We need a quadcopter with a stabilised zoom camera for the crews who inspect power lines, masts and site perimeters. They drive out in small vans, work alone and fly several times a day. The load space is 950 x 850 x 650 mm, and the aircraft has to go in there with battery and camera on and come out ready without tools. It takes off from a 2 m square mat. Take-off mass is 16 kg, of which 4 kg is payload, counting the camera head and everything that serves it. I want 25 minutes of hover at full mass with a fifth of the charge left, thrust of twice the weight for gusts, and HD video from 10 km. A flat battery must be swapped by hand in under a minute, and it mustn't be possible to put it in the wrong way up.

The camera is settled: a 30x zoom block, 50 wide, 86 long and 54 mm high, 260 g, with M2.5 threads in both sides. It has to look all the way round without ever unwinding, straight down, and 25 degrees above the horizon. The picture should stay level when the aircraft banks 25 degrees. Sites reach 35 °C in summer, and now and then a crew gets caught in a shower on the way home, so the flight electronics need to survive that.

We'd build about 100 a year. I'm aiming at 8,000 euros each to build, without camera and batteries, and any tooling has to be paid for out of that within the first year. How it's made and who makes it is up to you.

---

**What the mission asks of the aircraft**

At 16 kg each rotor carries 39 N in hover; twice the weight is 80 N a rotor. That 80 N at the end of an arm is the main load case for the frame. The second is a landing, which I take as 3 g. The van sets the folded size, the mat the span.

**1. Rotors that buy 25 minutes**

- Four 33-inch propellers. Ideal hover power is 39 N x 5.4 m/s = 211 W a rotor. At an assumed 55 % overall efficiency, four take 1.54 kW; with electronics I count 1.6 kW.
- Two 6-cell packs of 22 Ah in series hold 2 x 22.2 x 22 = 977 Wh. Four fifths of that lasts 29 minutes.
- 26-inch propellers would need about 1.54 x 33/26 + 0.06 = 2.0 kW and last 23 minutes, so they lose.
- The packs are in series because at 44.4 V the motors need 35 A in hover. At 22 V it would be 70 A, with heavier leads and connector.
- Motors sit on a rectangle of 976 x 858 mm. The discs are 838 mm across, so front and rear pass 20 mm apart.
- Direct-drive motors: hover needs about 1.7 N m at an estimated 1,800 rpm, against 2.4 rated. At 80 N the torque is 1.7 x 80/39 = 3.5 N m, against 3.6 peak, at about 2,580 rpm of the allowed 2,800.

**2. Arms that fold, but not in flight**

- Sideways folding loses: the pins on one side are 283 mm apart and the rotor is 495 mm from its pin, so two arms folded toward each other at one height would collide, and folded apart they would be over 1.27 m long. Upward folding loses because thrust would open the joint.
- The arms fold down. The pin lies 11 mm under the tube's axis, so thrust presses the butt faces together. The moment is 80 N x 0.495 m = 40 N m. With the pressure at the faces' top edge, 27 mm above the pin, that is 1.5 kN, or 58 MPa in the 4 mm pin in double shear.
- A threaded collar, M35 x 1.5, covers the joint and carries the arm on the ground. If it works loose in flight, thrust still holds the arm up.
- Folded, the drawn-back collar rests on a polyurethane buffer.
- Tubes are carbon, 30 x 27 mm. At the socket's mouth, 80 N x 440 mm / 912 mm³ = 39 MPa.
- Each blade turns on an M5 bolt between two hub plates, with acetal washers and disc springs. It is laid back along the arm before folding.

**3. A cheap, flat centre frame**

- Two 2.5 mm plates stand 42 mm apart, with panels between. The arm's moment about the root screws is 80 x 531 mm = 42.5 N m, or 955 N in each plate, a pull below and a push above. Four M4 screws share it: 24 MPa of bearing pressure. They sit in 4.5 mm holes, though: if their clamping slips, the lower plate's two 3 mm dowels take the pull, 955 / (2 x 3 x 2.5) = 64 MPa.
- The plates are phenolic laminate, which costs less than carbon plate. The price aim decides this. That its holes bear 64 MPa again and again isn't shown: the grade and its bearing strength under repeated load have to be settled before release.
- Two dowels, 29 mm apart, aim each root. An error of 0.1 mm there moves the rotor 1.8 mm, which matters with a 20 mm gap.

**4. A battery that goes in one way up**

- It slides in from the nose under the frame, on two acetal rails, to a blind-mate connector. A sprung bolt catches the lower plate. A battery on top would take the satellite receiver's place.
- The rails lie 7 mm above the battery's middle. Upside down, it would stand 10 mm into the cleats under the frame.
- The live half of the connector is shrouded, and the output comes on only with the interlock pins mated.

**5. Legs that come off, and stay in the picture**

- Two skids on 30 mm carbon legs, 30 degrees from upright. At 3 g, shared by both legs, 235 N x 221 mm / 912 mm³ = 57 MPa where the leg enters its lower block.
- The ball-lock pin crosses near the leg's upper end, so the tube is undrilled where it bends most.
- Retracting legs would clear the view, but add two drives and their mass. They lose on price.

**6. A ball that keeps the horizon**

- The lens rim sweeps a radius of 55 mm, so a 140 mm ball holds camera, cradle and window.
- Two axes would let the horizon lean in a bank, so there are three. The roll axis slants 50 degrees. A 30 degree bank needs arcsin(sin 30 / cos 50) = 51 degrees of roll; the range is 52 each way.
- Pan runs through a slip ring. Roll and tilt have hard stops 3 degrees past their ranges, so the unpowered head cannot wind up its harness.
- To reach 120 degrees/s in 0.1 s takes 21 rad/s². With estimated inertias of 0.0013, 0.003 and 0.006 kg m², tilt needs 0.03, roll 0.06 and pan 0.13 N m. The motors give 0.16, 0.16 and 0.25 at peak. Each has its own bearings; a 695 bearing carries the tilt axis's far side.
- The head's top plate stands on four silicone dampers. It is wider than the opening below it, so a torn damper does not drop the head.

**7. Heat, leads and radio**

- Each arm carries a power pair, a signal pair and a coaxial lead inside its tube, past the hinge.
- The main leads are tied together and crossed once under the compass, to cancel their fields.
- The 8 W video transmitter lies on a finned heat sink over a 40 mm fan.
- The lower box has plugs on its outside, so it comes off without opening.
- Spray can get in through the air openings of floor and pods, and under the battery's lid. The power board, the speed controllers and the battery's protection unit therefore get a waterproof silicone coating. Contacts and cooling faces stay bare; joints soldered later are coated after soldering. Spray from the floor can also reach the flight controller, the receivers and the telemetry radio, through the upper plate's open hatch; they need the coating or sealed cases too. None of this is in the model yet.

**How the pieces are made**

There are 14 nylon shapes. Even at 10,000 euros a mould, that is 1,400 euros an aircraft in the first year, so they are printed.

- Plates, panels and flat lids: phenolic laminate, routed; slots get round ends.
- Canopy, cap, battery case, latch cover, lower box, antenna clamps, ball and gimbal housings: PA12, sintered from powder, mostly with 2 mm walls.
- Frame fittings, arm collars, motor pods, leg blocks, heat sink, latch bolt, yoke and cradle: 6061, milled or turned. Arm roots, sockets, saddles and hub plates: 7075.
- Pod covers and gimbal plates: 5052 sheet, laser cut.
- Rails, washers and sleeves: acetal. Gaskets: laser-cut foam.
- Feet: EPDM, pressed in the one simple mould.
- Latch loop and spring: stainless rod and wire. Blade bushes: turned stainless. Power board: FR4.
- Bought: motors, speed controllers, blades, tubes, packs, connectors, radios, gimbal motors, slip ring.

**Order of assembly**

1. Roots, saddles, posts and power board on the lower plate; panels; upper plate.
2. Battery bay and its connector; lower box, wired and tried on the bench first.
3. Leg plates and blocks; legs pinned in.
4. Arms: join the hinge, run on the collar, bond the tube, thread the leads, solder them to the speed controller on the open pod cover, coat the joints, close it.
5. Avionics, then canopy on its gasket.
6. Gimbal from the ball outward, balanced, then hung under the box.
7. Battery, motor direction test, propellers last.

For service, the pod cover swings open on its leads, and the gimbal head unplugs under the roll cover.

**Check against the brief**

- Take-off mass 16 kg with 4 kg payload: missed by 0.8 kg on paper, to be weighed. I plan 14 kg with the head and its box, leaving 2 kg. A piece-by-piece estimate gives 14.4 kg without the leads. These add about 0.4 kg: 4.7 m of 12 AWG at 40 g/m, 1.2 m of 8 AWG at 100 g/m, and 0.1 kg of thinner ones. So 0.8 kg has to come off before release. The aluminium parts of frame, arms and legs, about 2.6 kg by their volume, must give most of it; smaller packs would use up the hover time that covers the assumed efficiency. How much metal each part can lose under 80 N a rotor and a 3 g landing, and what gives the rest, has to be worked out; the model doesn't have these savings yet.
- Hover 25 minutes: 29 calculated; to be tested.
- Thrust twice the weight: 80 N a rotor calculated, with little torque to spare; to be tested.
- 2 m mat: met, 1,814 x 1,696 mm over the discs.
- Load space: met, 823 x about 765 x 590 mm folded, without tools.
- Battery swap: no tools, and one way up only; the minute is to be timed.
- Camera: fits. Pan endless, 90 degrees down and 30 up in level flight: met. A free view all round: missed, since each leg, 30 mm wide at about 350 mm, hides some 5 degrees. I have to ask the buyer whether turning the aircraft to see past it will do; if not, the legs must retract. Picture level to a 30 degree bank: met while the camera looks at the horizon. A bank uses up some of the upward reach; toward the low side, a 30 degree bank uses all of it.
- Video 10 km: the transmitter's rating; to be tested.
- 35 °C: to be tested.
- Shower: to be tested. Canopy and cap close on gaskets, but the frame's floor, the pods and the lower box have air openings, and the battery's lid has no gasket. There the coating has to keep the water off the power board, the speed controllers and the battery's protection unit, and they must pass the test before release. So must the flight controller, the receivers and the telemetry radio, once protected.
- Several flights a day: not shown; the wear of hinges, collars and battery connector is to be tested.
- 8,000 euros, tooling included: not costed; quotes for 100 a year and for the feet's mould have to be added up before release. Laminate plates, printed covers, legs without drives and a single mould serve it.
- 100 a year: suits these processes.

Weak spots I accept: each collar takes 15 turns; the ball hangs only 30 mm over the ground; the unpowered head swings freely between its stops.

One I don't accept: a quadcopter cannot fly on after losing a motor, and 16 kg then falls on whoever is below. It may therefore fly only over ground kept clear of people, at any height; how wide that ground must be for each height and speed has to be worked out and put in the manual before release.

design.py (build123d, millimetres) builds the pieces and their assembly, and ends with product, the parts list, where each made piece names the folder of its shop programs. Its other words: bodies: what moves as one, the first standing still; joins: how the copies of a body hold; joints: a tree, each at 0 in the pose drawn; stops: copies that meet at the end of a range; springs: their two ends; cables: drawn only; order: each copy with the way it comes from, and how far; show: about six seconds of the product at work; bends: pressed aside as the other moves; carries: the load of its use; yearly: how many are made in a year; spec: the ratings, loads, sizes and flows of such a product; drives: what moves each axis; tools: tool points with their payload; balances: it walks, flies, swims or balances. Part 1 of 4:

FILE: design.py
"""A 16 kg quadcopter with folding arms, a slide-in battery and a three-axis ball gimbal. The nose is at -y."""
import math
from collections import namedtuple
from functools import cache

from build123d import *


# ---- Centre frame
ARM_Z = 512                              # arm axes over the floor
MOTOR_X, MOTOR_Y = 488, 429
ARM_ANGLE, ARM_L = 35.5, 516             # from the cross axis; root shoulder to rotor axis
HALF_W, HALF_L, CORNER_BACK = 90, 148, 1  # the plates end CORNER_BACK behind each root's shoulder
ARM_COS, ARM_SIN = math.cos(math.radians(ARM_ANGLE)), math.sin(math.radians(ARM_ANGLE))
CORNER_FACET = (ARM_L + CORNER_BACK - (MOTOR_X - HALF_W) * ARM_COS - (MOTOR_Y - HALF_L) * ARM_SIN) / (ARM_COS * ARM_SIN)  # the length of the plates' four slanted sides
GAP, PLATE_T, PANEL_T = 42, 2.5, 2
FLOOR_Z = ARM_Z - GAP / 2
BELLY_Z, DECK_Z = FLOOR_Z - PLATE_T, FLOOR_Z + GAP + PLATE_T
PANEL_X, PANEL_Y = 86, 144               # inner faces of the panels
END_PANEL_W, SIDE_PANEL_W = 110, 196
CORNER_PANEL_W, CORNER_PANEL_AT, CORNER_TAB_W = 17, (-4.5, 27.2), 6  # shuts the slot between a root and a side panel
TAB_W, END_TAB_X, SIDE_TAB_Y, TAB_PLAY = 12, 32, 62, 0.2
ROUTER_R = 1                             # inside corners of routed plates
POST_W, POST_T, POST_PITCH, PANEL_SCREW_Z = 34, 6, 26, 15
SPACER_D, SPACER_X, SPACER_Y = 6, 75.5, 133.5
TONGUE_W, TONGUE_NECK, TONGUE_Y = 136, 96, -212  # the lower plate runs out over the battery's latch
HATCH, HATCH_R = (114, 134), 7           # the power board lifts out through it
CABLE_SLOT, REAR_WAY_Y, DECK_WAY_Y = (44, 16), 120, 116
SWITCH_X, SWITCH_D, SWITCH_L = 28, 10, 16  # safety switch in the rear panel

# ---- Canopy
GASKET_T, GASKET_W, RIM_GAP = 3, 3, 2    # foam, squeezed by a third under canopy and cap
CANOPY_H, CANOPY_WALL, SKIRT_H = 45.5, 2, 6
# height, half width, nose, tail, length of the corner facets, corner radius
CANOPY_ROWS = [(SKIRT_H, HALF_W, -HALF_L, HALF_L, CORNER_FACET, 4), (14, 85, -138, 144, 51, 6), (22, 78, -125, 139, 39, 8), (30, 68, -108, 133, 28, 11),
               (37, 55, -88, 126, 23, 14), (42, 41, -66, 119, 20, 16), (CANOPY_H, 24, -40, 108, 18, 16)]
POCKET_R, POCKET_FLOOR, POCKET_FLARE = 7.5, 4, 20
CAP_D, CAP_H, CAP_Y, CAP_SCREW_R = 80, 9, 79, 34
CAP_SEAT, CAP_FLOOR = CANOPY_H + 0.2, CANOPY_H - 4

# ---- Avionics
BOARD_W, BOARD_L, BOARD_T, BOARD_R, BOARD_HOLES, STANDOFF_H = 110, 130, 1.6, 5, (100, 120), 8
BOARD_Z = FLOOR_Z + STANDOFF_H
OUTLET_X, OUTLET_Y, OUTLET_PITCH, INLET_X, INLET_Y = 38, 42, 7.2, 6, 54  # XT60 motor sockets and battery lugs on the board
XT60, XT60_PIN, XT60_SHELL, XT60_GRIP, XT60_BASE, XT60_NOSE, XT60_PLUG_H, XT60_LEAD_Z = (15.6, 8.2), 4.3, 1, 0.02, 8, 7.5, 16, 12
PAYLOAD_AT, AVIONICS_AT, GIMBAL_AT = (20, 59), (-8, -54), (-20, 59)  # JST XH of two and of three ways, and an XT30
TRAY_QUARTER = [(30, 38), (42, 66), (42, 81), (30, 81), (30, 68), (18, 48)]
TRAY_HOLES, MOUNT_D, MOUNT_H, MOUNT_THREAD = (72, 150), 10, 10, 4
TRAY_Z = DECK_Z + MOUNT_H
AUTOPILOT, AUTOPILOT_HOLES = (44, 84, 16), (34, 72)
RADIO, RECEIVER, RADIO_Y, GNSS_D, GNSS_H = (56, 32, 12), (46, 26, 11), 88, 56, 6
GNSS_LOOP_R, GNSS_LOOP_Y, GNSS_LOOP_Z = 14, (10, -40), 7  # the lead's hairpin over the flight controller lets the canopy be lifted to its plug

# ---- Arm fold; x runs out along the arm from the root's shoulder
TUBE_D, TUBE_WALL, BOND_GAP = 30, 1.5, 0.2
ROOT_L, ROOT_W, ROOT_BORE, ROOT_BORE_L = 28, 37, 31, 27
ROOT_SCREWS = [(x, y) for x in (-9, -22) for y in (-11, 11)]
DOWEL_D, ROOT_DOWELS, ROOT_DOWEL_L = 3, [(-15.5, -14.5), (-15.5, 14.5)], 8  # they aim the arm, and so keep the gap between the propellers
THREAD_D, THREAD_PITCH, THREAD_FROM, THREAD_TO = 35, 1.5, 27, 46  # M35 x 1.5 on the socket, greased
SPLIT_X, WAY_D = 15.5, 13                # where root and socket meet; the cable way
PIN_X, PIN_Z, PIN_D, PIN_L, PIN_BOND = 21, -11, 4, 20, 0.02  # under the axis, so that thrust shuts the joint
KNUCKLE_W, KNUCKLE_PLAY, KNUCKLE_H, KNUCKLE_END, KNUCKLE_CHAMFER, SLOT_END = 12, 0.1, 8.6, 25.5, 2, 26.5
COLLAR_D, COLLAR_L, COLLAR_BORE, COLLAR_PLAY = 43, 38, 36, 0.06
O_RING, O_GROOVE_X, O_GROOVE_W, O_GROOVE_D = (33, 1.5), 3.5, 2, 33.5  # its drag keeps the collar from shaking loose
SOCKET_D, TUBE_START, SOCKET_END, SOCKET_WAY, WAY_CHAMFER = 33, 30, 76, 18, 1.5
TAIL_D, RING_D, RING_L = 32, 35, 15      # the socket's slit tail and the pinch ring on it
LUG_W, LUG_DROP, SLIT_W, PINCH_Z = 14, 24, 3, -20
RING_X = SOCKET_END - RING_L
COLLAR_TRAVEL = RING_X - COLLAR_L
CROSS_X, CROSS_D = 66, 5
CROSS_SLEEVE = (CROSS_D - 0.1, 3.1, RING_D)  # a hollow dowel: it sets the motor upright, carries the cross bolt's washers, and keeps the leads off the bolt
DODGE = 5                                # the leads pass this far over and under the sleeves
FOLD_REST, ARM_FOLD, FOLD_BEVEL = 56, 62, 60  # downward: the drawn-back collar comes to rest on a buffer, and a bevel of the root ends the buffer's stroke
BUFFER_L, BUFFER_W, BUFFER_T, BUFFER_FROM = 26, 10, 5, 7.2  # from the pin; its stroke takes the 4.3 J of a dropped arm, with 76 N m
SADDLE_X, SADDLE_W, SADDLE_T, SADDLE_SINK = (-28, 22), 33, 10.5, 4.5  # carries the buffer, on the root's lower screws
EAR_RELIEF = (SOCKET_D / 2 + PIN_Z) * math.tan(math.radians(FOLD_BEVEL / 2))

# ---- Arm tip; x from the rotor axis
POD_IN, POD_OUT, POD_W, POD_TOP, POD_BOTTOM = -58, 28, 54, 16, -9.5
POD_WALL, POD_END_WALL, POD_ROOF, POD_CORNER, POD_COVER_T = 1.6, 4, 3, 4.2, 1.5
POD_COVER_SCREWS = [(x, y) for x in (-25, 14) for y in (-23.5, 23.5)]
POD_BOSS_R, VENT_D, VENT_PITCH = 3.5, 5, 12
LEAD_HOLE_X, LEAD_HOLE_D = -22.5, 9      # under the motor's foot, away from the bell
NECK_DOWEL_Z, NECK_DOWEL_L = 11, 10
NECK_D, NECK_L, NECK_FLOOR = 36, 36, 8
WAIST_D, WAIST_W, WAIST_X, SPIGOT_D, SPIGOT_L = RING_D, 8, -74, 16, 3
TUBE_L = ARM_L + POD_IN - NECK_FLOOR - TUBE_START
ESC, ESC_X = (60, 34, 14), -10
PHASE_D, PHASE_BEND, PHASE_Z = 2.5, 8, 6.5  # the phase leads lie in nested loops on the speed controller, so that the pod's cover swings open for soldering
PHASE_LOOP_X, PHASE_LOOPS = 8, ((8, -10), (11, -50), (14, -70))  # radius, and heading from the lead hole
ANTENNA_X, ANTENNA_D, ANTENNA_L, ANTENNA_SLANT = -118, 13, 250, 35
CLAMP_D, CLAMP_L, CLAMP_W, CLAMP_DROP, CLAMP_R, CLAMP_SLIT_Y, CLAMP_SCREWS = 38, 40, 27, 25, 6, 7.5, (13, -20.5)
SMA_D, SMA_PITCH, SMA_HOLE = 6.35, 0.706, 6.5  # SMA, 1/4-36 UNS
SMA_FLANGE, SMA_SCREWS, SMA_SINK = (16, 6.4, 1.6), [(-6.1, 0), (6.1, 0)], 4  # SMA two-hole flange
SMA_L = SMA_SINK + 6

# ---- Motor and propeller; z from the motor's foot
MOTOR_D, MOTOR_H, MOTOR_BOLT_CIRCLE, HUB_BOLT_CIRCLE = 100, 33, 36, 23
FULL_THRUST = 80                         # newtons a rotor, twice its share of 16 kg
MOTOR_SHAFT, MOTOR_BEARING_D, MOTOR_BEARING_W, MOTOR_BEARING_Z = 12, 24, 6, (2, 19)  # 6901
TEETH, MAGNETS, PILOT_D, PILOT_H = 36, 42, 10, 3
BELL_VENTS, BELL_VENT_R, BELL_VENT = 18, 38, (14, 6)
BELL_GROOVES, BELL_GROOVE = (8, 12, 16, 20), 0.4
PIVOT_R, HUB_L, HUB_W, HUB_END_W, HUB_FOOT_T, HUB_CAP_T, HUB_BLOCK = 32, 98, 30, 22, 8, 4, 30
CUFF_R, CUFF_T, CUFF_L, WASHER_D, BUSH_D, HUB_GAP = 13, 4.4, 19, 20, 8, 8
DISC, DISC_FREE, DISC_FITTED = (16, 8.2, 0.4), 0.9, 0.55  # DIN 2093 C16; two in series press the washers on the cuff with 150 N
WASHER_T = (HUB_GAP - 2 * DISC_FITTED - CUFF_T) / 2
CUFF_Z = WASHER_T + CUFF_T / 2
BLADE_Z = MOTOR_H + HUB_FOOT_T + CUFF_Z
ROTOR_TURNS = (92.5, 87, 89, 90)
BLADE_EDGE = 0.6
# radius, leading and trailing edge across, their heights, thickness, camber, fullness; 33 x 12 inch
BLADE_ROWS = [(50, 12, -12, 0, 0, 4, 0, 1), (60, 13.5, -16.5, 2, -2.5, 4.2, 0, 0.8), (76, 17, -28, 7, -9, 4.2, 1, 0.4),
              (100, 20, -41, 11, -16, 4.2, 2, 0.1), (135, 23, -49, 13, -14, 4, 3, 0), (190, 26, -52, 13, -7, 3.8, 3, 0),
              (260, 25, -45, 12, -1, 3.2, 2.5, 0), (330, 22, -33, 11, 3, 2.7, 2, 0), (385, 19, -21, 12, 7, 2.2, 1, 0),
              (408, 15, -15, 14, 10, 1.8, 0.5, 0), (419, 7, -8, 15, 12.5, 1.5, 0.2, 0)]
BLADE_FOLD = 108.5                       # until the cuff meets the hub's block
BLADE_STOW = 85                          # both blades lie back along the arm before it is folded

# ---- Legs; z runs up the leg from the skid's axis, x outward
LEG_ANGLE, TRACK, SKID_Z = 30, 793, 15
SKID_D, SKID_L, FOOT_D, FOOT_L, FOOT_END = 20, 680, 30, 24, 4
TEE_D, TEE_L, TEE_FLOOR, TEE_SHOULDER, TEE_BALL = 33, 50, 20, 12, 27
TEE_SCREW_Z = 15
UPPER_BLOCK, LOWER_BLOCK = 544, 454
BLOCK_L, BLOCK_H, BLOCK_CHAMFER, BLOCK_SCREW_X, BLOCK_SCREW_HOLE = 50, 24, 3, 18, 4.1
LEG_BORE, LEG_LEAD_IN, SEAT_FLOOR = TUBE_D + 0.1, 1, 3  # the leg slides through the lower block, and stands on the floor of the upper one
SEAT_RECESS, SEAT_RECESS_DEPTH, BLOCK_RING, BLOCK_RING_DEPTH = (26, 14), 4, (15, 7), 3
LEG_L = UPPER_BLOCK + BLOCK_H / 2 - SEAT_FLOOR - TEE_FLOOR
LEG_PLATE_T, LEG_PLATE_X = 3, 90.5
LEG_PLATE = [(LEG_PLATE_X, 532), (112, 532), (139, 511), (193, 417), (178, 391), (128, 364), (LEG_PLATE_X, 360)]
LEG_WINDOWS = [[(98, 464), (126, 464), (136, 484), (167, 430), (152, 415), (98, 424)],
               [(98, 414), (128, 409), (112, 396), (98, 398)],
               [(112, 374), (124, 373), (152, 388), (149, 392), (124, 382), (114, 384)]]
LEG_PORT, LEG_PORT_D, LEG_EYE, LEG_EYE_D, LEG_SQUARE = (114, 495), 19, (137, 394), 5, 16
ANCHOR_T, ANCHOR_H, ANCHOR_PITCH, ANCHOR_EAR_X, ANCHOR_EAR_Z, ANCHOR_SINK = 13, 26, 22, 9, 8, 4.5
TIE_D, TIE_Z = 7, 377.5
LOCK_D, LOCK_L, LOCK_HOLE, LOCK_TUBE_HOLE, LOCK_PULL = 6, 50, 6.1, 6.4, 56  # a ball-lock pin; without it the leg pulls out for transport
LOCK_DROP = 4                            # under the seat's middle: the pin runs fore and aft, on the leg's neutral axis, and near its end, where it is hardly bent
LEG_PULL = UPPER_BLOCK - LOWER_BLOCK + BLOCK_H

# ---- Battery bay
BAY_X, BAY_T, BAY_FRONT, BAY_REAR, BAY_BOTTOM = 87, 3, -102, 115, 264
BAY_EDGE = [(BAY_REAR, 354), (26, 354), (-22, 312), (-22, 295), (50, 295), (50, BAY_BOTTOM), (-80, BAY_BOTTOM), (BAY_FRONT, 280)]
BAY_SLOT, BAY_SLOT_W = [(-54, 319), (-8, 358)], 9
BAY_WINDOWS = [(y, z, 56, h) for y in (-58, 58) for z, h in ((456, 26), (402, 28))]
CLEAT, CLEAT_L, CLEAT_Y, CLEAT_UP, CLEAT_OUT = 10, 70, 65, 25, 13
RAIL_T, RAIL_H, RAIL_L, RAIL_Z, RAIL_PITCH, RAIL_PLAY = 7, 11, 190, 436, 75, 0.4  # above the case's middle: upside down, the battery meets the cleats
PLUG_Z, PLUG_WINDOW, PLUG_PITCH, PLUG_PLAY = 432, (34, 10), 46, 0.3  # the connector stands upright, in line with the channel between the packs
SOCKET_PLATE_Y, SOCKET_PLATE_T, SOCKET_WEB, SOCKET_RIB, SOCKET_POST = 103, 10, 3, 5, 14  # a bulkhead that gives 0.1 under the connector's 60 N
SOCKET_PLATE_MIDDLE, SOCKET_PLATE_END, SOCKET_PLATE_PITCH, SOCKET_PLATE_R = (30, 68), 28, 18, 4.2
POLE_OFFSET, POLE, SIGNAL_PINS, SIGNAL_PIN, CONTACT_PLAY, PLUG_L = 9, (6, 10, 1.5), (4, 5), (1.5, 6, 0.4), 0.1, 13  # across, long, cone at the tip
CUP_D, CUP_L = 7.5, 8                    # the poles' solder cups for 8 AWG, in their sleeves
HANGER_T, HANGER_Y, HANGER_RODS, HANGER_WINDOW = 3, (-108, 44), (-74, 36), (112, 42)

# ---- Battery and latch
CASE_W, CASE_FRONT, CASE_REAR, CASE_Z, CASE_H, CASE_R, WALL, LID_T = 172, -166, 96, 383.5, 89, 5, 2, 2
CASE_BEVEL = (3.5, 9)                    # along the top, where the folded front arms pass
CASE_BOSS_D, CASE_BOSSES = 7, [(x, y) for x in (-78.5, 78.5) for y in (-161, -40, 91)]
PACK, PACK_Y, CHANNEL_W, BMS, BMS_Y = (66, 195, 76), -14.5, 14, (110, 34, 14), -145  # the leads run in the channel between the packs
PAD, PAD_FREE, PAD_GAP, PAD_Y, PAD_Z = (60, 30), 15, 11, 55, 20  # foam presses each pack on its stops, and takes up its tolerance
STOP_W, STOP_H, KERB_H = 20, 36, 14      # hollow posts between the packs, and a kerb before them
WELL_Y, WELL_BOSS = 66, (0, 91)          # two walls part the plug's terminals from the packs, and carry its push to floor and lid
PACK_PLAY, BACK_STOP_Z, CASE_RIB = 1, (44, 68), 1.5  # over the rear pads a second wall stops the packs
TAPE = (58, 185, 0.6)                    # each pack stands on the rim of a recess for its adhesive tape
BUTTON_X, BUTTON_Z, BUTTON_D, BUTTON_THREAD = 51, 408, 8, 6
NOSE_Y, NOSE_W, NOSE_T, NOSE_BOTTOM, NOSE_TOP = -190, 64, 7, 416, 469
LATCH_T, LATCH_TOP, LATCH_BOTTOM, LATCH_SCREWS, LATCH_SINK = 12, 461, 416, (21, 440), 6
LATCH_SCOOP, LATCH_SCOOP_Z, LATCH_SCOOP_DEPTH = (32, 32), 438, 2.5
BOLT_T, BOLT_W, BOLT_PLAY, BOLT_LIP, BOLT_BAR = 6, 48, 0.3, 9, (466, 473)
PRONG_W, PRONG_T, PRONG_TOP, CATCH_PLAY, RAMP_H, RAMP_ANGLE = 6, 10, 491.5, 0.8, 4, 15
TOE_L, TOE_H = 6.5, 8                    # each ramp starts on a toe behind its prong
RAMP_RUN = RAMP_H / math.tan(math.radians(RAMP_ANGLE))
STEM_W, HEEL_W, HEEL, LATCH_TRAVEL = 20, 28, (441, 445), 4.5
FORK_W, FORK_END, CUP_TOP = 10, 423, 434  # two legs beside the spring lengthen the bolt's guide
BOLT_Y = NOSE_Y - BOLT_PLAY              # the bolt's back face
SPRING_D, SPRING_WIRE, SPRING_COILS, SPRING_FITTED, SPRING_FREE = 6, 0.7, 10, 15, 20
LOOP_D, LOOP_Z, LOOP_BEND = 5, 463, 7.5
LOOP_HALF = [(26, 0), (42, 0), (42, -25), (28, -42)]
LOOP_SEAT = LOOP_D + 0.4
LOOP_Y = NOSE_Y - LOOP_SEAT / 2
LOOP_REST = math.degrees(math.asin((LOOP_Y - NOSE_Y + LATCH_T + LOOP_D / 2) / -LOOP_HALF[-1][1]))
LOOP_STOP = (LOOP_Y - TONGUE_Y, LOOP_Z - BELLY_Z)  # swung up, it meets the lower plate's edge
LOOP_SWING = math.degrees(math.atan2(*LOOP_STOP) - math.asin(LOOP_D / 2 / math.hypot(*LOOP_STOP))) - LOOP_REST

# ---- Lower box
BOX_W, BOX_FRONT, BOX_REAR, BOX_Z, BOX_H, BOX_BEVEL, BOX_CHAMFER = 168, -134, 148, 281, 90, (13, 8), 8
BOX_SCREWS = [(-49, 298), (-86, 352), (84, 362)]
BOX_BOSSES = [(x, y) for x in (-78.5, 78.5) for y in (-121, 50, 135)]
BOX_PANEL, BOX_GROOVE_Y = (53, 319, 70, 42), 102
COMPUTER, COMPUTER_Y, COMPUTER_HOLES = (110, 84, 34), 88, (100, 74)
LINK, LINK_Y, LINK_HOLES = (70, 50, 20), 7, (60, 32)  # the video link lies on a heat sink, and that on a fan
FAN, FAN_BORE, FAN_HOLES, GRILLE_SLOT, GRILLE_PITCH = (40, 40, 10), 38, (32, 32), 3.5, 5  # it draws through the floor; the air leaves over the computer, by the back wall
FIN_H, FIN_T, FIN_GAP, FIN_GAPS, FIN_BASE = 12, 1.5, 3, 6, 3
PORT_X, PORT_Z, PAYLOAD_PORT_X = 24, 357, -42  # every lead is plugged on from outside: the aircraft's at the back wall, the gimbal's under the floor
PORT_D, PORT_PITCH, PORT_L, PORT_HEX, PORT_NUT = 12, 1, 16, (15, 8), (18, 6)  # circular panel socket, M12 x 1
BOX_PLUG, BOX_PLUG_LEAD = (15, 9, 30), (9, 26, 23)  # across, from, to; the gland's size, reach and place
LINK_PLUG, LINK_PLUG_LEAD = (8, 4, 17), (4, 12, 13.5)  # SMA, likewise

# ---- Gimbal; from the ball's centre
BALL_Y, BALL_Z, BALL_R, BALL_WALL, BALL_SIDE, BALL_PORT = -61, 100, 70, 2, 52, 42
WINDOW_D, WINDOW_MOUTH, WINDOW_Y, GLASS_D, GLASS_T = 44, 58, -55, 50, 2
BALL_SCREWS = [(x, z) for x in (-38, 38) for z in (-34, 34)]
BALL_BOSS_D, BALL_SCREW_HOLE = 10, 3.6   # coarse clearance holes: the screws only clamp
BALL_SPIGOTS, BALL_SPIGOT = (BALL_SCREWS[0], BALL_SCREWS[-1]), (6, 1.5)  # across, high; on one diagonal
BALL_SEAT, BALL_SLOT_L = (6.3, 1.7), 7.3  # across, deep; a round seat places the front shell, and a slot along the diagonal clocks it
DAMPER_PLATE_T, LOWER_PLATE, LOWER_PLATE_Z, UPPER_PLATE = 3, (116, 96), 127, (88, 80)
DAMPER_H, DAMPER_D, DAMPER_NECK, DAMPER_LIP, DAMPERS, GIMBAL_POSTS, GIMBAL_POST_D = 12, 17, 8, 2, (68, 60), (96, 78), 5
DAMPER_SWAY = 4                          # all that hangs on the dampers keeps this far from the airframe
UPPER_PLATE_Z = LOWER_PLATE_Z + DAMPER_PLATE_T + DAMPER_H
GIMBAL_POST_L = BOX_Z - HANGER_T - BALL_Z - LOWER_PLATE_Z - DAMPER_PLATE_T
HOOD, HOOD_DRUM, HOOD_EARS, HOOD_LID_SCREW_Z = (54, 58, 24), (50, 9), [(-31, 0), (31, 0)], 17
CONTROLLER, HOOD_WAY = (36, 36, 6), (14, 40)  # it lies on the hood's floor, with sockets on both faces
HOOD_BUSH_D, HOOD_BUSH_AT = 7, (12, 15)  # in the hood's back wall
RING_LOOP_R, PAN_LOOP_R, PAN_LEAD_Y = 10, 8, -16  # the leads under the controller are curled in the drum, so that it lifts out to their plugs
HEAD_SOCKET, HEAD_SOCKET_Z, HEAD_PLUG, HEAD_PLUG_IN = (12, 4.4, 7), 8, (10, 3, 7), 4  # joins the head's harness to the slip ring's, under the roll cover
PAN_MOTOR, TILT_MOTOR = (47, 28, 12.5), (40, 22, 7)  # across, high, hollow shaft
STATOR_CIRCLE, ROTOR_CIRCLE, SLIP_RING_EARS = 26, 20, 27
ROTOR_PILOT, STATOR_DOWEL, STATOR_DOWEL_R = (10, 3.5), (2, 8), 10  # they put the roll and tilt motors on their axes
PAN_D, PAN_BOTTOM, PAN_TOP, BEAM_W, BEAM_R, BEAM_TOP, BEAM_WAY_Z = 52, 83, 125, 45, 7, 101, 95.5
PAN_SEAT = UPPER_PLATE_Z - PAN_MOTOR[1]
ROLL_ANGLE, ROLL_D, ROLL_FROM, ROLL_TO, COVER_T = 50, 46, 83, 111, 2
ROLL_RANGE = 52                          # on the slanted axis, this keeps the horizon level in a bank of 30 degrees
TILT_RANGE, OVERRUN = (-30, 90), 3       # hard stops stand this far past each end of roll and tilt, so that neither can wind up the harness
ROLL_STOP, TILT_STOPS = ROLL_RANGE + OVERRUN, (TILT_RANGE[0] - OVERRUN, TILT_RANGE[1] + OVERRUN)
WEDGE_FROM, WEDGE_ACROSS, WEDGE_PLAY = 72, (24, 36), 0.5  # the roll stop: along the roll axis, from it, and behind the pan cover
TILT_LUG_RING, TILT_LUG_L, TILT_LUG_H = (63, 73), 8, 4  # the tilt stops, under the side caps
PAN_COVER_AHEAD = 20                     # the cover's screws stand this far ahead of the cross axis, clear of the yoke at its stops
YOKE_W, YOKE_X, YOKE_T, YOKE_TOP, YOKE_SEAT, YOKE_TAIL = 26, 53, 5, 80, 74, -27
YOKE_OUTER_R, YOKE_INNER_R, YOKE_CORNER, GROOVE_W, GROOVE_DEPTH = 81, 75, 8, 4, 2.5
ROLL_SEAT = YOKE_TOP + TILT_MOTOR[1]
CHEEK_HOLES, CHEEK_SEAT = [(y, z) for y in (21, -21) for z in (-8, 8)], 61
CHEEK_NOTCH = YOKE_W + 0.6               # the yoke's leg leaves through it
CHEEK_D, CHEEK_NOTCH_D = 89, 75          # rim and notch end in a land of 1, since nylon powder forms no feather edge
CRADLE_X, CRADLE_T, CRADLE_H, CRADLE_FRONT, CRADLE_REAR = YOKE_X - TILT_MOTOR[1], 2.5, 40, -16, 41
CRADLE_R, CRADLE_NUTS, CRADLE_PORT, STUB_CIRCLE = 6.5, 12, 24, 32
CAMERA, CAMERA_FRONT = (50, 86, 54), -50
IDLER, IDLER_RACE, IDLER_BOND = (5, 13, 4), 7.6, 0.02  # bearing 695; it and its pin slide in last, and are bonded without side load
IDLER_SEAT, STUB_BORE = IDLER[1] + IDLER_BOND, IDLER[0] + IDLER_BOND

# ---- Standard parts
LEAD_IN = 0.3
PITCH = {2: 0.4, 2.5: 0.45, 3: 0.5, 4: 0.7, 5: 0.8, 6: 1}
CLEAR = {2: 2.4, 2.2: 2.6, 2.5: 2.9, 2.9: 3.3, 3: 3.4, 4: 4.5, 5: 5.5, 6: 6.6}
PILOT = {2.2: 1.7, 2.9: 2.3}             # for screws that cut their thread in nylon
BUTTON_HEAD = {2.5: (4.7, 1.4, 1.5), 3: (5.7, 1.65, 2), 4: (7.6, 2.2, 2.5), 5: (9.5, 2.75, 3)}
CAP_HEAD = {2: (3.8, 2, 1.5), 2.5: (4.5, 2.5, 2), 3: (5.5, 3, 2.5), 4: (7, 4, 3)}
PAN_HEAD = {2.2: (4.2, 1.8), 2.9: (5.5, 2.4)}
LOCK_NUT = {3: (5.5, 2.4, 4)}
M3_WASHER = (7, 3.2, 0.5)

X, Y, Z = Vector(1, 0, 0), Vector(0, 1, 0), Vector(0, 0, 1)
BASE = (Align.CENTER, Align.CENTER, Align.MIN)
SIDES = (-1, 1)
Bore = namedtuple("Bore", "at along d depth kind", defaults=("drill",))  # kind: drill, flat, ream, tap, blind tap


def spot(at, toward=Z):
    """A place whose z points along toward."""
    return Location(Plane(origin=at, z_dir=toward))


def grid(width, length):
    return [(i * width / 2, j * length / 2) for i in SIDES for j in SIDES]


def ring(circle, count=4, start=45):
    turns = [math.radians(start + k * 360 / count) for k in range(count)]
    return [(circle / 2 * math.cos(t), circle / 2 * math.sin(t)) for t in turns]


def rod(at, along, d, length, mode=Mode.ADD):
    with Locations(spot(at, along)):
        Cylinder(d / 2, length, align=BASE, mode=mode)


def slab(x, y, z, mode=Mode.ADD):
    """A box between the given limits."""
    with Locations((min(x), min(y), min(z))):
        Box(*(abs(b - a) for a, b in (x, y, z)), align=Align.MIN, mode=mode)


def drill(bores):
    """Threads stand at their major diameter; a blind one has three pitches of core hole under it."""
    for b in bores:
        rod(b.at, b.along, b.d, b.depth, Mode.SUBTRACT)
        if b.kind == "blind tap":
            rod(b.at, b.along, b.d - PITCH[b.d], b.depth + 3 * PITCH[b.d], Mode.SUBTRACT)


def lead_in(at, along, d, size=LEAD_IN):
    """The chamfer at a bore's mouth."""
    with Locations(spot(at, along)):
        Cone(d / 2 + size, d / 2 - size, 2 * size, align=BASE, mode=Mode.SUBTRACT)


def holes(points, d):
    with Locations(*points):
        Circle(d / 2, mode=Mode.SUBTRACT)


def outline(points, radius=0):
    """A polygon with rounded corners, as a sketch."""
    with BuildSketch() as shape:
        with BuildLine():
            Polyline(*points, close=True)
        make_face()
        if radius:
            fillet(shape.vertices(), radius)
    return shape.sketch


def spin(profile, axis=Axis.Z):
    """Revolves a profile of (radius, place along the axis)."""
    if axis == Axis.Z:
        revolve(Plane.XZ * outline(profile), axis)
    else:
        revolve(outline([(along, r) if axis == Axis.X else (r, along) for r, along in profile]), axis)


def flat(point):
    return point.position.X, point.position.Y


# Front left, front right, rear right, rear left; the second and fourth turn clockwise.
CORNERS = [(-1, -1), (1, -1), (1, 1), (-1, 1)]
ARMS = [Pos(i * MOTOR_X, j * MOTOR_Y, ARM_Z) * Rot(0, 0, 90 * (1 - i) + i * j * ARM_ANGLE) * Pos(-ARM_L, 0, 0) for i, j in CORNERS]
HALVES = [Rot(0, 0, 0), Rot(0, 0, 180)]  # right and left
LEG = Pos(TRACK / 2, 0, SKID_Z) * Rot(0, -LEG_ANGLE, 0)
BALL = Pos(0, BALL_Y, BALL_Z)
ROLL = Rot(ROLL_ANGLE, 0, 0)             # its y is the roll axis
SPACERS = [(0, -SPACER_Y), (SPACER_X, 0), (0, SPACER_Y), (-SPACER_X, 0)]
POSTS = [Rot(0, 0, 90 * k) * Pos(0, POST_T / 2 - reach, 0) for k, reach in enumerate((PANEL_Y, PANEL_X) * 2)]
CLEATS = grid(2 * BAY_X - CLEAT, 2 * CLEAT_Y)
CORNER_PANELS = [arm * Pos(CORNER_PANEL_AT[0], -i * j * CORNER_PANEL_AT[1], 0) for arm, (i, j) in zip(ARMS, CORNERS)]
PLATE_DOWEL_BORES = [Bore((*flat(arm * Pos(x, y)), 0), Z, DOWEL_D, PLATE_T, "ream") for arm in ARMS for x, y in ROOT_DOWELS]


# ======== Centre frame
@cache
def plan(inset=0):
    """The eight-sided outline of plates, gasket and canopy."""
    with BuildSketch() as shape:
        Rectangle(2 * (HALF_W - inset), 2 * (HALF_L - inset))
        with Locations(*[Pos(0, 0, -ARM_Z) * arm * Pos(-CORNER_BACK - inset, 0, 0) for arm in ARMS]):
            Rectangle(HALF_W, 2 * HALF_W, align=(Align.MIN, Align.CENTER), mode=Mode.SUBTRACT)
    return shape.sketch


def frame_cuts():
    """What both centre plates have: holes for roots, posts and spacers, and slots for the panels' tabs."""
    holes([flat(arm * Pos(x, y)) for arm in ARMS for x, y in ROOT_SCREWS], CLEAR[4])
    holes([flat(post * Pos(i * POST_PITCH / 2, 0)) for post in POSTS for i in SIDES] + SPACERS, CLEAR[3])
    slot = (TAB_W + PANEL_T + 2 * TAB_PLAY, PANEL_T + TAB_PLAY)
    with Locations(*grid(2 * END_TAB_X, 2 * PANEL_Y + PANEL_T)):
        SlotOverall(*slot, mode=Mode.SUBTRACT)
    with Locations(*grid(2 * PANEL_X + PANEL_T, 2 * SIDE_TAB_Y)):
        SlotOverall(*slot, rotation=90, mode=Mode.SUBTRACT)
    with Locations(*[Pos(0, 0, -ARM_Z) * panel for panel in CORNER_PANELS]):
        SlotOverall(slot[0] - TAB_W + CORNER_TAB_W, slot[1], rotation=90, mode=Mode.SUBTRACT)


def make_lower_plate():
    with BuildPart() as part:
        with BuildSketch() as shape:
            add(plan())
            right = [(TONGUE_NECK / 2, 10 - HALF_L), (TONGUE_NECK / 2, -HALF_L - 7), (TONGUE_W / 2, -HALF_L - 22), (TONGUE_W / 2, TONGUE_Y)]
            add(outline(right + [(-x, y) for x, y in right[::-1]], 6))
            fillet([v for v in shape.vertices() if abs(abs(v.X) - TONGUE_NECK / 2) + abs(v.Y + HALF_L) < 0.01], 1.6)
            frame_cuts()
            holes([(x, y + j * CLEAT_UP) for x, y in CLEATS for j in SIDES], CLEAR[4])
            holes(grid(*BOARD_HOLES), CLEAR[3])
            with Locations(*grid(44, 54)):
                RectangleRounded(34, 44, 8, mode=Mode.SUBTRACT)  # air for the power board
            with Locations((0, REAR_WAY_Y)):
                SlotOverall(*CABLE_SLOT, mode=Mode.SUBTRACT)
            with Locations(*[(i * (BOLT_W - PRONG_W) / 2, BOLT_Y + (TOE_L - PRONG_T) / 2) for i in SIDES]):
                RectangleRounded(PRONG_W + 4, PRONG_T + TOE_L + 2 * CATCH_PLAY, 1.5, mode=Mode.SUBTRACT)
            with Locations(*[(x, -172) for x in (-40, 0, 40)]):
                RectangleRounded(30, 14, 5, mode=Mode.SUBTRACT)
        extrude(amount=PLATE_T)
        drill(PLATE_DOWEL_BORES)
    return part.part


def make_upper_plate():
    with BuildPart() as part:
        with BuildSketch():
            add(plan())
            frame_cuts()
            holes(grid(*TRAY_HOLES), CLEAR[3])
            RectangleRounded(*HATCH, HATCH_R, mode=Mode.SUBTRACT)
            with Locations(*[(0, j * DECK_WAY_Y) for j in SIDES]):
                SlotOverall(*CABLE_SLOT, mode=Mode.SUBTRACT)
        extrude(amount=PLATE_T)
    return part.part


def tabbed(width, height, tabs, reach, tab_w=TAB_W):
    """A panel with tabs on its top and bottom edges, and a relief in each inside corner."""
    with BuildSketch() as shape:
        Rectangle(width, height)
        with Locations(*[(x, 0) for x in tabs]):
            Rectangle(tab_w, height + 2 * reach)
        relief = ROUTER_R + 0.2
        holes([(x + i * (tab_w / 2 + relief), j * height / 2) for x in tabs for i in SIDES for j in SIDES], 2 * relief)
    return shape.sketch


def end_panel(switch):
    with BuildPart() as part:
        with BuildSketch():
            add(tabbed(END_PANEL_W, GAP, (-END_TAB_X, END_TAB_X), PLATE_T - TAB_PLAY))
            holes([(0, j * PANEL_SCREW_Z) for j in SIDES], CLEAR[3])
            if switch:
                holes([(SWITCH_X, 0)], SWITCH_D + 0.2)
        extrude(amount=PANEL_T)
    return part.part


def make_front_panel():
    return end_panel(switch=False)


def make_rear_panel():
    return end_panel(switch=True)


def make_side_panel():
    with BuildPart() as part:
        with BuildSketch():
            add(tabbed(SIDE_PANEL_W, GAP, (-SIDE_TAB_Y, SIDE_TAB_Y), PLATE_T - TAB_PLAY))
            holes([(i * ANCHOR_PITCH / 2, 0) for i in SIDES], CLEAR[4])
        extrude(amount=PANEL_T)
    return part.part


def make_corner_panel():
    with BuildPart() as part:
        extrude(tabbed(CORNER_PANEL_W, GAP, (0,), PLATE_T - TAB_PLAY, CORNER_TAB_W), PANEL_T, dir=Z)
    return part.part


POST_FACE_BORES = [*[Bore((0, -POST_T / 2, j * PANEL_SCREW_Z), Y, 3, POST_T, "tap") for j in SIDES],
                   *[Bore((i * ANCHOR_PITCH / 2, -POST_T / 2, 0), Y, 4, POST_T, "tap") for i in SIDES]]
POST_END_BORES = [Bore((i * POST_PITCH / 2, 0, j * GAP / 2), -j * Z, 3, 7, "blind tap") for i in SIDES for j in SIDES]


def make_panel_post():
    with BuildPart() as part:
        Box(POST_W, POST_T, GAP)
        drill(POST_FACE_BORES + POST_END_BORES)
    return part.part


def pillar(d, length, thread, depth):
    """A round spacer, tapped at both ends."""
    with BuildPart() as part:
        Cylinder(d / 2, length, align=BASE)
        chamfer(part.edges().filter_by(GeomType.CIRCLE), 0.3)
        drill([Bore((0, 0, 0), Z, thread, depth, "blind tap"), Bore((0, 0, length), -Z, thread, depth, "blind tap")])
    return part.part


SPACER, TIE_ROD, GIMBAL_POST = (SPACER_D, GAP, 3, 8), (TIE_D, 2 * BAY_X, 4, 10), (GIMBAL_POST_D, GIMBAL_POST_L, 3, 8)


def make_spacer():
    return pillar(*SPACER)


def make_tie_rod():
    return pillar(*TIE_ROD)


def make_gimbal_post():
    return pillar(*GIMBAL_POST)


# ======== Canopy; z from the upper plate's face
def vault(inset):
    """Lofted through eight-sided sections; with inset, the room inside."""
    sections = []
    for z, half, nose, tail, facet, radius in CANOPY_ROWS:
        rise = (z - SKIRT_H) / (CANOPY_H - SKIRT_H)
        side = inset * (1 - rise / 2)
        half, nose, tail, facet = half - side, nose + side, tail - side, facet - 0.8 * side
        right = [(half - facet * ARM_SIN, nose), (half, nose + facet * ARM_COS), (half, tail - facet * ARM_COS), (half - facet * ARM_SIN, tail)]
        sections.append(Pos(0, 0, z - inset * (0.6 + 0.4 * rise)) * outline(right + [(-x, y) for x, y in right[::-1]], radius - side))
    with BuildPart() as body:
        loft(sections)
        skirt = body.faces().sort_by(Axis.Z)[0]
        extrude(skirt, skirt.center().Z, dir=-Z)
    return body.part


def screw_pockets(radius, floor):
    """Four pockets that widen toward the rim."""
    flare = math.radians(POCKET_FLARE)
    right = [(radius * math.cos(flare), radius * math.sin(flare)), (radius / math.cos(flare) + 30 * math.tan(flare), -30)]
    mouth = outline(right[::-1] + [(-x, y) for x, y in right])
    with BuildPart() as pockets:
        with BuildSketch(Plane.XY.offset(floor)):
            for k, place in enumerate(SPACERS):
                with Locations(Pos(*place) * Rot(0, 0, 90 * k)):
                    Circle(radius)
                    add(mouth)
        extrude(amount=CANOPY_H)
    return pockets.part


CAP_SCREWS = ring(2 * CAP_SCREW_R, 3, 90)


def make_canopy():
    with BuildPart() as room:
        add(vault(CANOPY_WALL))
        add(screw_pockets(POCKET_R + CANOPY_WALL, -1), mode=Mode.SUBTRACT)
        for x, y in CAP_SCREWS:
            rod((x, CAP_Y + y, CAP_FLOOR), Z, 8, 5, Mode.SUBTRACT)
    with BuildPart() as part:
        add(vault(0))
        rod((0, CAP_Y, CAP_SEAT), -Z, CAP_D, 5.2)  # seat of the cap
        add(room.part, mode=Mode.SUBTRACT)
        slab((-HALF_W, HALF_W), (-HALF_L, HALF_L), (0, RIM_GAP), Mode.SUBTRACT)
        for x, y in SPACERS:
            rod((x, y, 0), Z, 9, RIM_GAP)  # feet, which limit the gasket's squeeze
        add(screw_pockets(POCKET_R, POCKET_FLOOR), mode=Mode.SUBTRACT)
        drill([Bore((x, y, 0), Z, CLEAR[3], POCKET_FLOOR) for x, y in SPACERS])
        drill([Bore((x, CAP_Y + y, CANOPY_H - 6), Z, CLEAR[2.2], 7) for x, y in CAP_SCREWS])
        drill([Bore((0, CAP_Y - GNSS_D / 2 - 4, CANOPY_H - 6), Z, 7, 7)])
    return part.part


def make_cap():
    with BuildPart() as part:
        rod((0, 0, RIM_GAP), Z, CAP_D, CAP_H - RIM_GAP)
        fillet(part.edges().sort_by(Axis.Z)[-1], 2.5)
        rod((0, 0, 0), Z, CAP_D - 2 * CANOPY_WALL, CAP_H - CANOPY_WALL, Mode.SUBTRACT)
        for x, y in CAP_SCREWS:
            rod((x, y, RIM_GAP), Z, 9, CAP_H - CANOPY_WALL - RIM_GAP)
            rod((x, y, 0), Z, 5, RIM_GAP)  # feet, which limit the gasket's squeeze
        drill([Bore((x, y, 0), Z, PILOT[2.2], CAP_H - CANOPY_WALL) for x, y in CAP_SCREWS])
    return part.part


def make_gasket():
    with BuildPart() as part:
        with BuildSketch():
            add(plan())
            add(plan(GASKET_W), mode=Mode.SUBTRACT)
        extrude(amount=GASKET_T)
    return part.part


def make_cap_gasket():
    with BuildPart() as part:
        with BuildSketch():
            Circle(CAP_D / 2)
            holes([(0, 0)], CAP_D - 2 * GASKET_W)
        extrude(amount=GASKET_T)
    return part.part


# ======== Avionics
def make_power_board():
    with BuildPart() as part:
        with BuildSketch():
            RectangleRounded(BOARD_W, BOARD_L, BOARD_R)
            holes(grid(*BOARD_HOLES), 3.2)
            holes([(i * INLET_X, INLET_Y) for i in SIDES], 4.4)
            holes([(x + i * OUTLET_PITCH / 2, y) for x, y in grid(2 * OUTLET_X, 2 * OUTLET_Y) for i in SIDES], XT60_PIN + 0.2)
        extrude(amount=BOARD_T)
    return part.part


def xt60(inset=0):
    """The outline of an XT60, keyed by two cut corners at its minus pole."""
    with BuildSketch() as shape:
        Rectangle(*[size - 2 * inset for size in XT60])
        chamfer(shape.vertices().group_by(Axis.X)[0], 2.6 - inset / 2)
    return shape.sketch


def make_motor_socket():
    with BuildPart() as part:
        extrude(xt60(), XT60_BASE, dir=Z)
        extrude(xt60(XT60_SHELL), XT60_BASE + XT60_NOSE, dir=Z)
        for i in SIDES:
            rod((i * OUTLET_PITCH / 2, 0, 0), -Z, XT60_PIN, BOARD_T + 1)
    return part.part


def make_motor_plug():
    """Its leads leave sideways."""
    with BuildPart() as part:
        extrude(xt60(), XT60_PLUG_H, dir=Z)
        extrude(xt60(XT60_SHELL + XT60_GRIP), XT60_NOSE, dir=Z, mode=Mode.SUBTRACT)
    return part.part


def make_tray():
    with BuildPart() as part:
        with BuildSketch():
            add(outline([(i * x, j * y) for i, j in CORNERS for x, y in TRAY_QUARTER[::i * j]], 4))
            holes(grid(*TRAY_HOLES) + grid(*AUTOPILOT_HOLES), CLEAR[3])
        extrude(amount=PANEL_T)
    return part.part


@cache
def unit(size, feet=None):
    """A bought module in its case; feet: the pattern of its M3 holes."""
    with BuildPart() as part:
        with BuildSketch():
            RectangleRounded(size[0], size[1], 2.5)
        extrude(amount=size[2])
        if feet:
            drill([Bore((x, y, 0), Z, 3, 7) for x, y in grid(*feet)])
    return part.part


def make_gnss():
    with BuildPart() as part:
        Cylinder(GNSS_D / 2, 2, align=BASE)
        Box(35, 35, GNSS_H, align=BASE)  # patch antenna
    return part.part


def make_tray_mount():
    with BuildPart() as part:
        Cylinder(MOUNT_D / 2, MOUNT_H, align=BASE)
        drill([Bore((0, 0, 0), Z, 3, MOUNT_THREAD), Bore((0, 0, MOUNT_H), -Z, 3, MOUNT_THREAD)])
    return part.part


def make_safety_switch():
    with BuildPart() as part:
        spin([(0, -SWITCH_L), (4, -SWITCH_L), (4, -10), (SWITCH_D / 2, -10), (SWITCH_D / 2, 0), (7, 0), (7, 1.5), (4, 1.5), (4, 4), (0, 4)])
    return part.part


def thin_nut(d, flats, high):
    with BuildPart() as part:
        with BuildSketch():
            RegularPolygon(flats / 2, 6, major_radius=False)
            holes([(0, 0)], d)
        extrude(amount=high)
    return part.part


@cache
def cable_bush(d, length):
    """Lines a cable way; z from under its flange."""
    r = d / 2 + 0.15
    with BuildPart() as part:
        spin([(r - 0.9, 1), (r + 1.1, 1), (r + 1.1, 0), (r, 0), (r, -length), (r - 0.9, -length)])
    return part.part


def make_slot_grommet():
    """Snaps into a centre plate's cable slot; z from under its flange."""
    with BuildPart() as part:
        for wider, low, high, mode in ((1.5, 0, 1, Mode.ADD), (0, -PLATE_T, 0, Mode.ADD), (0.6, -PLATE_T - 1, -PLATE_T, Mode.ADD), (-1.2, -PLATE_T - 1, 1, Mode.SUBTRACT)):
            with BuildSketch(Plane.XY.offset(low)):
                SlotOverall(*[size + 2 * wider for size in CABLE_SLOT])
            extrude(amount=high - low, mode=mode)
    return part.part


# ======== Arms
def folded(angle):
    """The arm's place when it is folded so far."""
    return Pos(PIN_X, 0, PIN_Z) * Rot(0, angle, 0) * Pos(-PIN_X, 0, -PIN_Z)


COLLAR_EDGE = (folded(ARM_FOLD) * Pos(COLLAR_TRAVEL, 0, 0.5 - COLLAR_D / 2)).position  # of its end face, at the end of the fold
ROOT_BEVEL = Plane(COLLAR_EDGE, z_dir=X.rotate(Axis.Y, FOLD_BEVEL))
ROOT_BORES = [Bore((x, y, k * GAP / 2), -k * Z, 4, 14, "tap") for x, y in ROOT_SCREWS for k in SIDES]
ROOT_PIN_BORE = Bore((PIN_X, -KNUCKLE_W / 2, PIN_Z), Y, PIN_D + 0.05, KNUCKLE_W, "ream")
ROOT_DOWEL_BORES = [Bore((x, y, -GAP / 2), Z, DOWEL_D, ROOT_DOWEL_L, "ream") for x, y in ROOT_DOWELS]
ROOT_BUSH_L = ROOT_L - ROOT_BORE_L + SPLIT_X - 0.5


def make_arm_root():
    r = (COLLAR_BORE - COLLAR_PLAY) / 2
    with BuildPart() as part:
        with BuildSketch(Plane.YZ):
            RectangleRounded(ROOT_W, GAP, 2)
        extrude(amount=-ROOT_L)
        near, far = O_GROOVE_X - O_GROOVE_W / 2, O_GROOVE_X + O_GROOVE_W / 2
        spin([(0, 0), (r, 0), (r, near), (O_GROOVE_D / 2, near), (O_GROOVE_D / 2, far), (r, far), (r, SPLIT_X - 0.5), (r - 0.5, SPLIT_X), (0, SPLIT_X)], Axis.X)
        split(bisect_by=ROOT_BEVEL, keep=Keep.BOTTOM)
        slab((SPLIT_X, KNUCKLE_END), (-KNUCKLE_W / 2 + KNUCKLE_PLAY / 2, KNUCKLE_W / 2 - KNUCKLE_PLAY / 2), (PIN_Z - KNUCKLE_H / 2, PIN_Z + KNUCKLE_H / 2))
        chamfer(part.edges().filter_by(Axis.Y).group_by(Axis.X)[-1], KNUCKLE_CHAMFER)
        drill([Bore((-ROOT_L, 0, 0), X, WAY_D, ROOT_L + SPLIT_X), Bore((-ROOT_L, 0, 0), X, ROOT_BORE, ROOT_BORE_L), ROOT_PIN_BORE, *ROOT_DOWEL_BORES])
        drill([b._replace(depth=GAP / 2) for b in ROOT_BORES])
    return part.part


SADDLE_TOP = BELLY_Z - ARM_Z
SADDLE_BORES = [Bore((x, y, SADDLE_TOP - SADDLE_T), Z, d, depth, kind) for d, depth, kind in ((CLEAR[4], SADDLE_T, "drill"), (8, SADDLE_SINK, "flat")) for x, y in ROOT_SCREWS]
SADDLE_D, RESTING = COLLAR_D + 2 * BUFFER_T, folded(FOLD_REST)


def saddle_plan():
    with BuildSketch() as shape:
        with Locations((sum(SADDLE_X) / 2, 0)):
            RectangleRounded(SADDLE_X[1] - SADDLE_X[0], SADDLE_W, 2)
    return shape.sketch


def make_fold_saddle():
    """Its nose is hollowed round the resting collar."""
    with BuildPart() as part:
        extrude(Pos(0, 0, SADDLE_TOP) * saddle_plan(), -SADDLE_T)
        drill([Bore(RESTING.position, X.rotate(Axis.Y, FOLD_REST), SADDLE_D, RING_X), *SADDLE_BORES])
    return part.part

def make_fold_buffer():
    """A strip, as bent into the saddle; x runs along the resting collar."""
    wrap = math.degrees(BUFFER_L / ((COLLAR_D + BUFFER_T) / 2))
    with BuildPart() as part:
        with BuildSketch(Plane.XY.rotated((-90 - wrap / 2, 0, 0))):
            with Locations((0, COLLAR_D / 2)):
                Rectangle(BUFFER_W, BUFFER_T, align=Align.MIN)
        revolve(axis=Axis.X, revolution_arc=wrap)
    return part.part


SOCKET_BORES = [Bore((PIN_X, -SOCKET_D / 2, PIN_Z), Y, PIN_D + PIN_BOND, SOCKET_D, "ream"), Bore((CROSS_X, -TAIL_D / 2, 0), Y, CROSS_D, TAIL_D, "ream")]
SOCKET_PROFILE = [(SOCKET_D / 2 - 0.5, SPLIT_X), (SOCKET_D / 2, SPLIT_X + 0.5), (SOCKET_D / 2, THREAD_FROM), (THREAD_D / 2, THREAD_FROM + 1), (THREAD_D / 2, THREAD_TO - 1),
                  (SOCKET_D / 2, THREAD_TO), (SOCKET_D / 2, RING_X), ((TAIL_D - 0.03) / 2, RING_X), ((TAIL_D - 0.03) / 2, SOCKET_END)]


def make_arm_socket():
    r = SOCKET_D / 2
    with BuildPart() as part:
        spin([(0, SPLIT_X), *SOCKET_PROFILE, (0, SOCKET_END)], Axis.X)
        drill([Bore((SPLIT_X, 0, 0), X, SOCKET_WAY, SOCKET_END), Bore((TUBE_START, 0, 0), X, TUBE_D + BOND_GAP, SOCKET_END)])
        lead_in((SOCKET_END, 0, 0), -X, TUBE_D + BOND_GAP)
        lead_in((SPLIT_X, 0, 0), X, SOCKET_WAY, WAY_CHAMFER)
        slab((SPLIT_X, SLOT_END), (-KNUCKLE_W / 2, KNUCKLE_W / 2), (-r, 0), Mode.SUBTRACT)
        ears = outline([(SPLIT_X, PIN_Z), (SPLIT_X, -r), (SPLIT_X + EAR_RELIEF, -r)])  # they swing past the root's face
        extrude(Plane.XZ * ears, r, both=True, mode=Mode.SUBTRACT)
        slab((RING_X, SOCKET_END), (-SLIT_W / 2, SLIT_W / 2), (-r, 0), Mode.SUBTRACT)
        drill(SOCKET_BORES)
    return part.part


PINCH_X = RING_X + RING_L / 2
RING_BORES = [Bore((CROSS_X, -RING_D / 2, 0), Y, CROSS_D + 0.2, RING_D), Bore((PINCH_X, -LUG_W / 2, PINCH_Z), Y, CLEAR[3], LUG_W / 2), Bore((PINCH_X, LUG_W / 2, PINCH_Z), -Y, 3, LUG_W / 2, "tap")]


def make_pinch_ring():
    """Squeezes the socket's tail on the tube, and keeps the collar from coming off."""
    with BuildPart() as part:
        with BuildSketch(Plane.YZ.offset(RING_X)) as shape:
            Circle(RING_D / 2)
            Rectangle(LUG_W, LUG_DROP, align=(Align.CENTER, Align.MAX))
            fillet([v for v in shape.vertices() if abs(abs(v.X) - LUG_W / 2) < 0.01 and v.Y > 1 - LUG_DROP], 3.2)
            holes([(0, 0)], TAIL_D)
            Rectangle(SLIT_W, LUG_DROP, align=(Align.CENTER, Align.MAX), mode=Mode.SUBTRACT)
        extrude(amount=RING_L)
        drill(RING_BORES)
        lead_in((RING_X, 0, 0), X, TAIL_D)
    return part.part


def make_arm_collar():
    r, bore, thread = COLLAR_D / 2, COLLAR_BORE / 2, THREAD_D / 2
    with BuildPart() as part:
        spin([(bore + 0.5, 0), (r - 0.5, 0), (r, 0.5), (r, COLLAR_L - 2), (r - 2, COLLAR_L), (thread, COLLAR_L), (thread, SPLIT_X + 1), (bore, SPLIT_X + 1), (bore, 1.5)], Axis.X)
    return part.part


def make_cross_sleeve():
    with BuildPart() as part:
        add(sleeve(*CROSS_SLEEVE))
        chamfer(part.edges().filter_by(GeomType.CIRCLE).group_by(SortBy.RADIUS)[-1], LEAD_IN)
    return part.part


def make_o_ring():
    bore, cord = O_RING
    with BuildPart() as part:
        Torus((bore + cord) / 2, cord / 2)
    return part.part


@cache
def carbon_tube(d, length):
    with BuildPart() as part:
        Cylinder(d / 2, length, align=BASE)
        Cylinder(d / 2 - TUBE_WALL, length, align=BASE, mode=Mode.SUBTRACT)
    return part.part


def make_arm_tube():
    with BuildPart() as part:
        rod((TUBE_START, 0, 0), X, TUBE_D, TUBE_L)
        drill([Bore((TUBE_START, 0, 0), X, TUBE_D - 2 * TUBE_WALL, TUBE_L), Bore((ARM_L + ANTENNA_X, 0, 0), -Z, 8, TUBE_D),
               *[Bore((x, -TUBE_D / 2, 0), Y, CROSS_D, TUBE_D) for x in (CROSS_X, ARM_L + WAIST_X)]])
    return part.part


NECK_BORES = [Bore((WAIST_X, -WAIST_D / 2, 0), Y, CROSS_D, WAIST_D, "ream"), Bore((POD_IN, 0, NECK_DOWEL_Z), -X, DOWEL_D, NECK_FLOOR, "ream"),
              *[Bore((POD_IN, i * VENT_PITCH, 0), -X, 4, NECK_FLOOR, "tap") for i in SIDES]]
NECK_PROFILE = [((SPIGOT_D - 0.05) / 2 - 0.4, POD_IN + SPIGOT_L), ((SPIGOT_D - 0.05) / 2, POD_IN + SPIGOT_L - 0.4), ((SPIGOT_D - 0.05) / 2, POD_IN),
                (NECK_D / 2 - 1, POD_IN), (NECK_D / 2, POD_IN - 1), (NECK_D / 2, WAIST_X + WAIST_W / 2), (WAIST_D / 2, WAIST_X + WAIST_W / 2),
                (WAIST_D / 2, WAIST_X - WAIST_W / 2), (NECK_D / 2, WAIST_X - WAIST_W / 2), (NECK_D / 2, POD_IN - NECK_L + 1), (NECK_D / 2 - 1, POD_IN - NECK_L)]


def make_pod_neck():
    mouth = POD_IN - NECK_L
    with BuildPart() as part:
        spin([(0, POD_IN + SPIGOT_L), *NECK_PROFILE, (0, mouth)], Axis.X)
        drill([Bore((mouth, 0, 0), X, TUBE_D + BOND_GAP, NECK_L - NECK_FLOOR), Bore((mouth, 0, 0), X, WAY_D, NECK_L + SPIGOT_L), *NECK_BORES])
        lead_in((mouth, 0, 0), X, TUBE_D + BOND_GAP)
    return part.part


def pod_outline():
    with BuildSketch() as shape:
        with Locations(((POD_IN + POD_OUT) / 2, 0)):
            RectangleRounded(POD_OUT - POD_IN, POD_W, 1.5)
    return shape.sketch


def pod_pocket():
    with BuildSketch() as shape:
        with Locations((POD_IN + POD_END_WALL, 0)):
            Rectangle(POD_OUT - POD_WALL - POD_IN - POD_END_WALL, POD_W - 2 * POD_WALL, align=(Align.MIN, Align.CENTER))
        holes(POD_COVER_SCREWS, 2 * POD_BOSS_R)
        fillet(shape.vertices(), POD_CORNER)
    return shape.sketch


POD_ROOF_BORES = [Bore((x, y, POD_TOP - POD_ROOF), Z, d, POD_ROOF) for (x, y), d in (*[(p, CLEAR[4]) for p in ring(MOTOR_BOLT_CIRCLE)], ((0, 0), 10), ((LEAD_HOLE_X, 0), LEAD_HOLE_D))]
POD_COVER_BORES = [Bore((x, y, POD_BOTTOM), Z, 2.5, 6, "blind tap") for x, y in POD_COVER_SCREWS]
POD_END_BORES = [Bore((POD_IN, 0, 0), X, SPIGOT_D, POD_END_WALL, "ream"), Bore((POD_IN, 0, NECK_DOWEL_Z), X, DOWEL_D + 0.02, POD_END_WALL, "ream"),
                 *[Bore((POD_IN, i * VENT_PITCH, 0), X, CLEAR[4], POD_END_WALL) for i in SIDES],
                 *[Bore((POD_OUT, i * VENT_PITCH, 0), -X, VENT_D, POD_WALL) for i in (-1, 0, 1)]]  # the vents let a key through to the neck's screws


def make_motor_pod():
    with BuildPart() as part:
        extrude(Pos(0, 0, POD_BOTTOM) * pod_outline(), POD_TOP - POD_BOTTOM)
        extrude(Pos(0, 0, POD_BOTTOM) * pod_pocket(), POD_TOP - POD_ROOF - POD_BOTTOM, mode=Mode.SUBTRACT)
        drill(POD_ROOF_BORES + POD_COVER_BORES + POD_END_BORES)
        lead_in((POD_IN, 0, 0), X, SPIGOT_D)
    return part.part


def make_pod_cover():
    with BuildPart() as part:
        with BuildSketch():
            add(pod_outline())
            holes(POD_COVER_SCREWS, CLEAR[2.5])
        extrude(amount=POD_COVER_T)
    return part.part


def make_antenna_clamp():
    screw_x, screw_z = CLAMP_SCREWS
    with BuildPart() as part:
        with BuildSketch(Plane.YZ) as shape:
            Circle(CLAMP_D / 2)
            Rectangle(CLAMP_W, CLAMP_DROP, align=(Align.CENTER, Align.MAX))
            fillet(shape.vertices().group_by(Axis.Y)[0], 1.5)
        extrude(amount=CLAMP_L / 2, both=True)
        chamfer([e for e in part.edges() if abs(e.center().X) > CLAMP_L / 2 - 0.01], 1.2)
        with BuildSketch(Plane.XZ):
            RectangleRounded(CLAMP_L, 2 * CLAMP_DROP, CLAMP_R)
        extrude(amount=CLAMP_D, both=True, mode=Mode.INTERSECT)
        rod((-CLAMP_L / 2, 0, 0), X, TUBE_D, CLAMP_L, Mode.SUBTRACT)
        slab((-CLAMP_L / 2, CLAMP_L / 2), (CLAMP_SLIT_Y - 0.75, CLAMP_SLIT_Y + 0.75), (-CLAMP_DROP, 0), Mode.SUBTRACT)
        with BuildSketch(Plane.XY.offset(-CLAMP_DROP)):
            SlotOverall(SMA_FLANGE[0] + 0.6, SMA_FLANGE[1] + 0.6)
        extrude(amount=SMA_SINK, mode=Mode.SUBTRACT)
        drill([Bore((0, 0, 0), -Z, SMA_HOLE, CLAMP_DROP), *[Bore((x, y, 0), -Z, PILOT[2.2], CLAMP_DROP) for x, y in SMA_SCREWS]])
        drill([Bore((i * screw_x, CLAMP_W / 2, screw_z), -Y, d, depth) for i in SIDES for d, depth in ((CLEAR[2.9], CLAMP_W / 2 - CLAMP_SLIT_Y), (PILOT[2.9], CLAMP_W))])
    return part.part
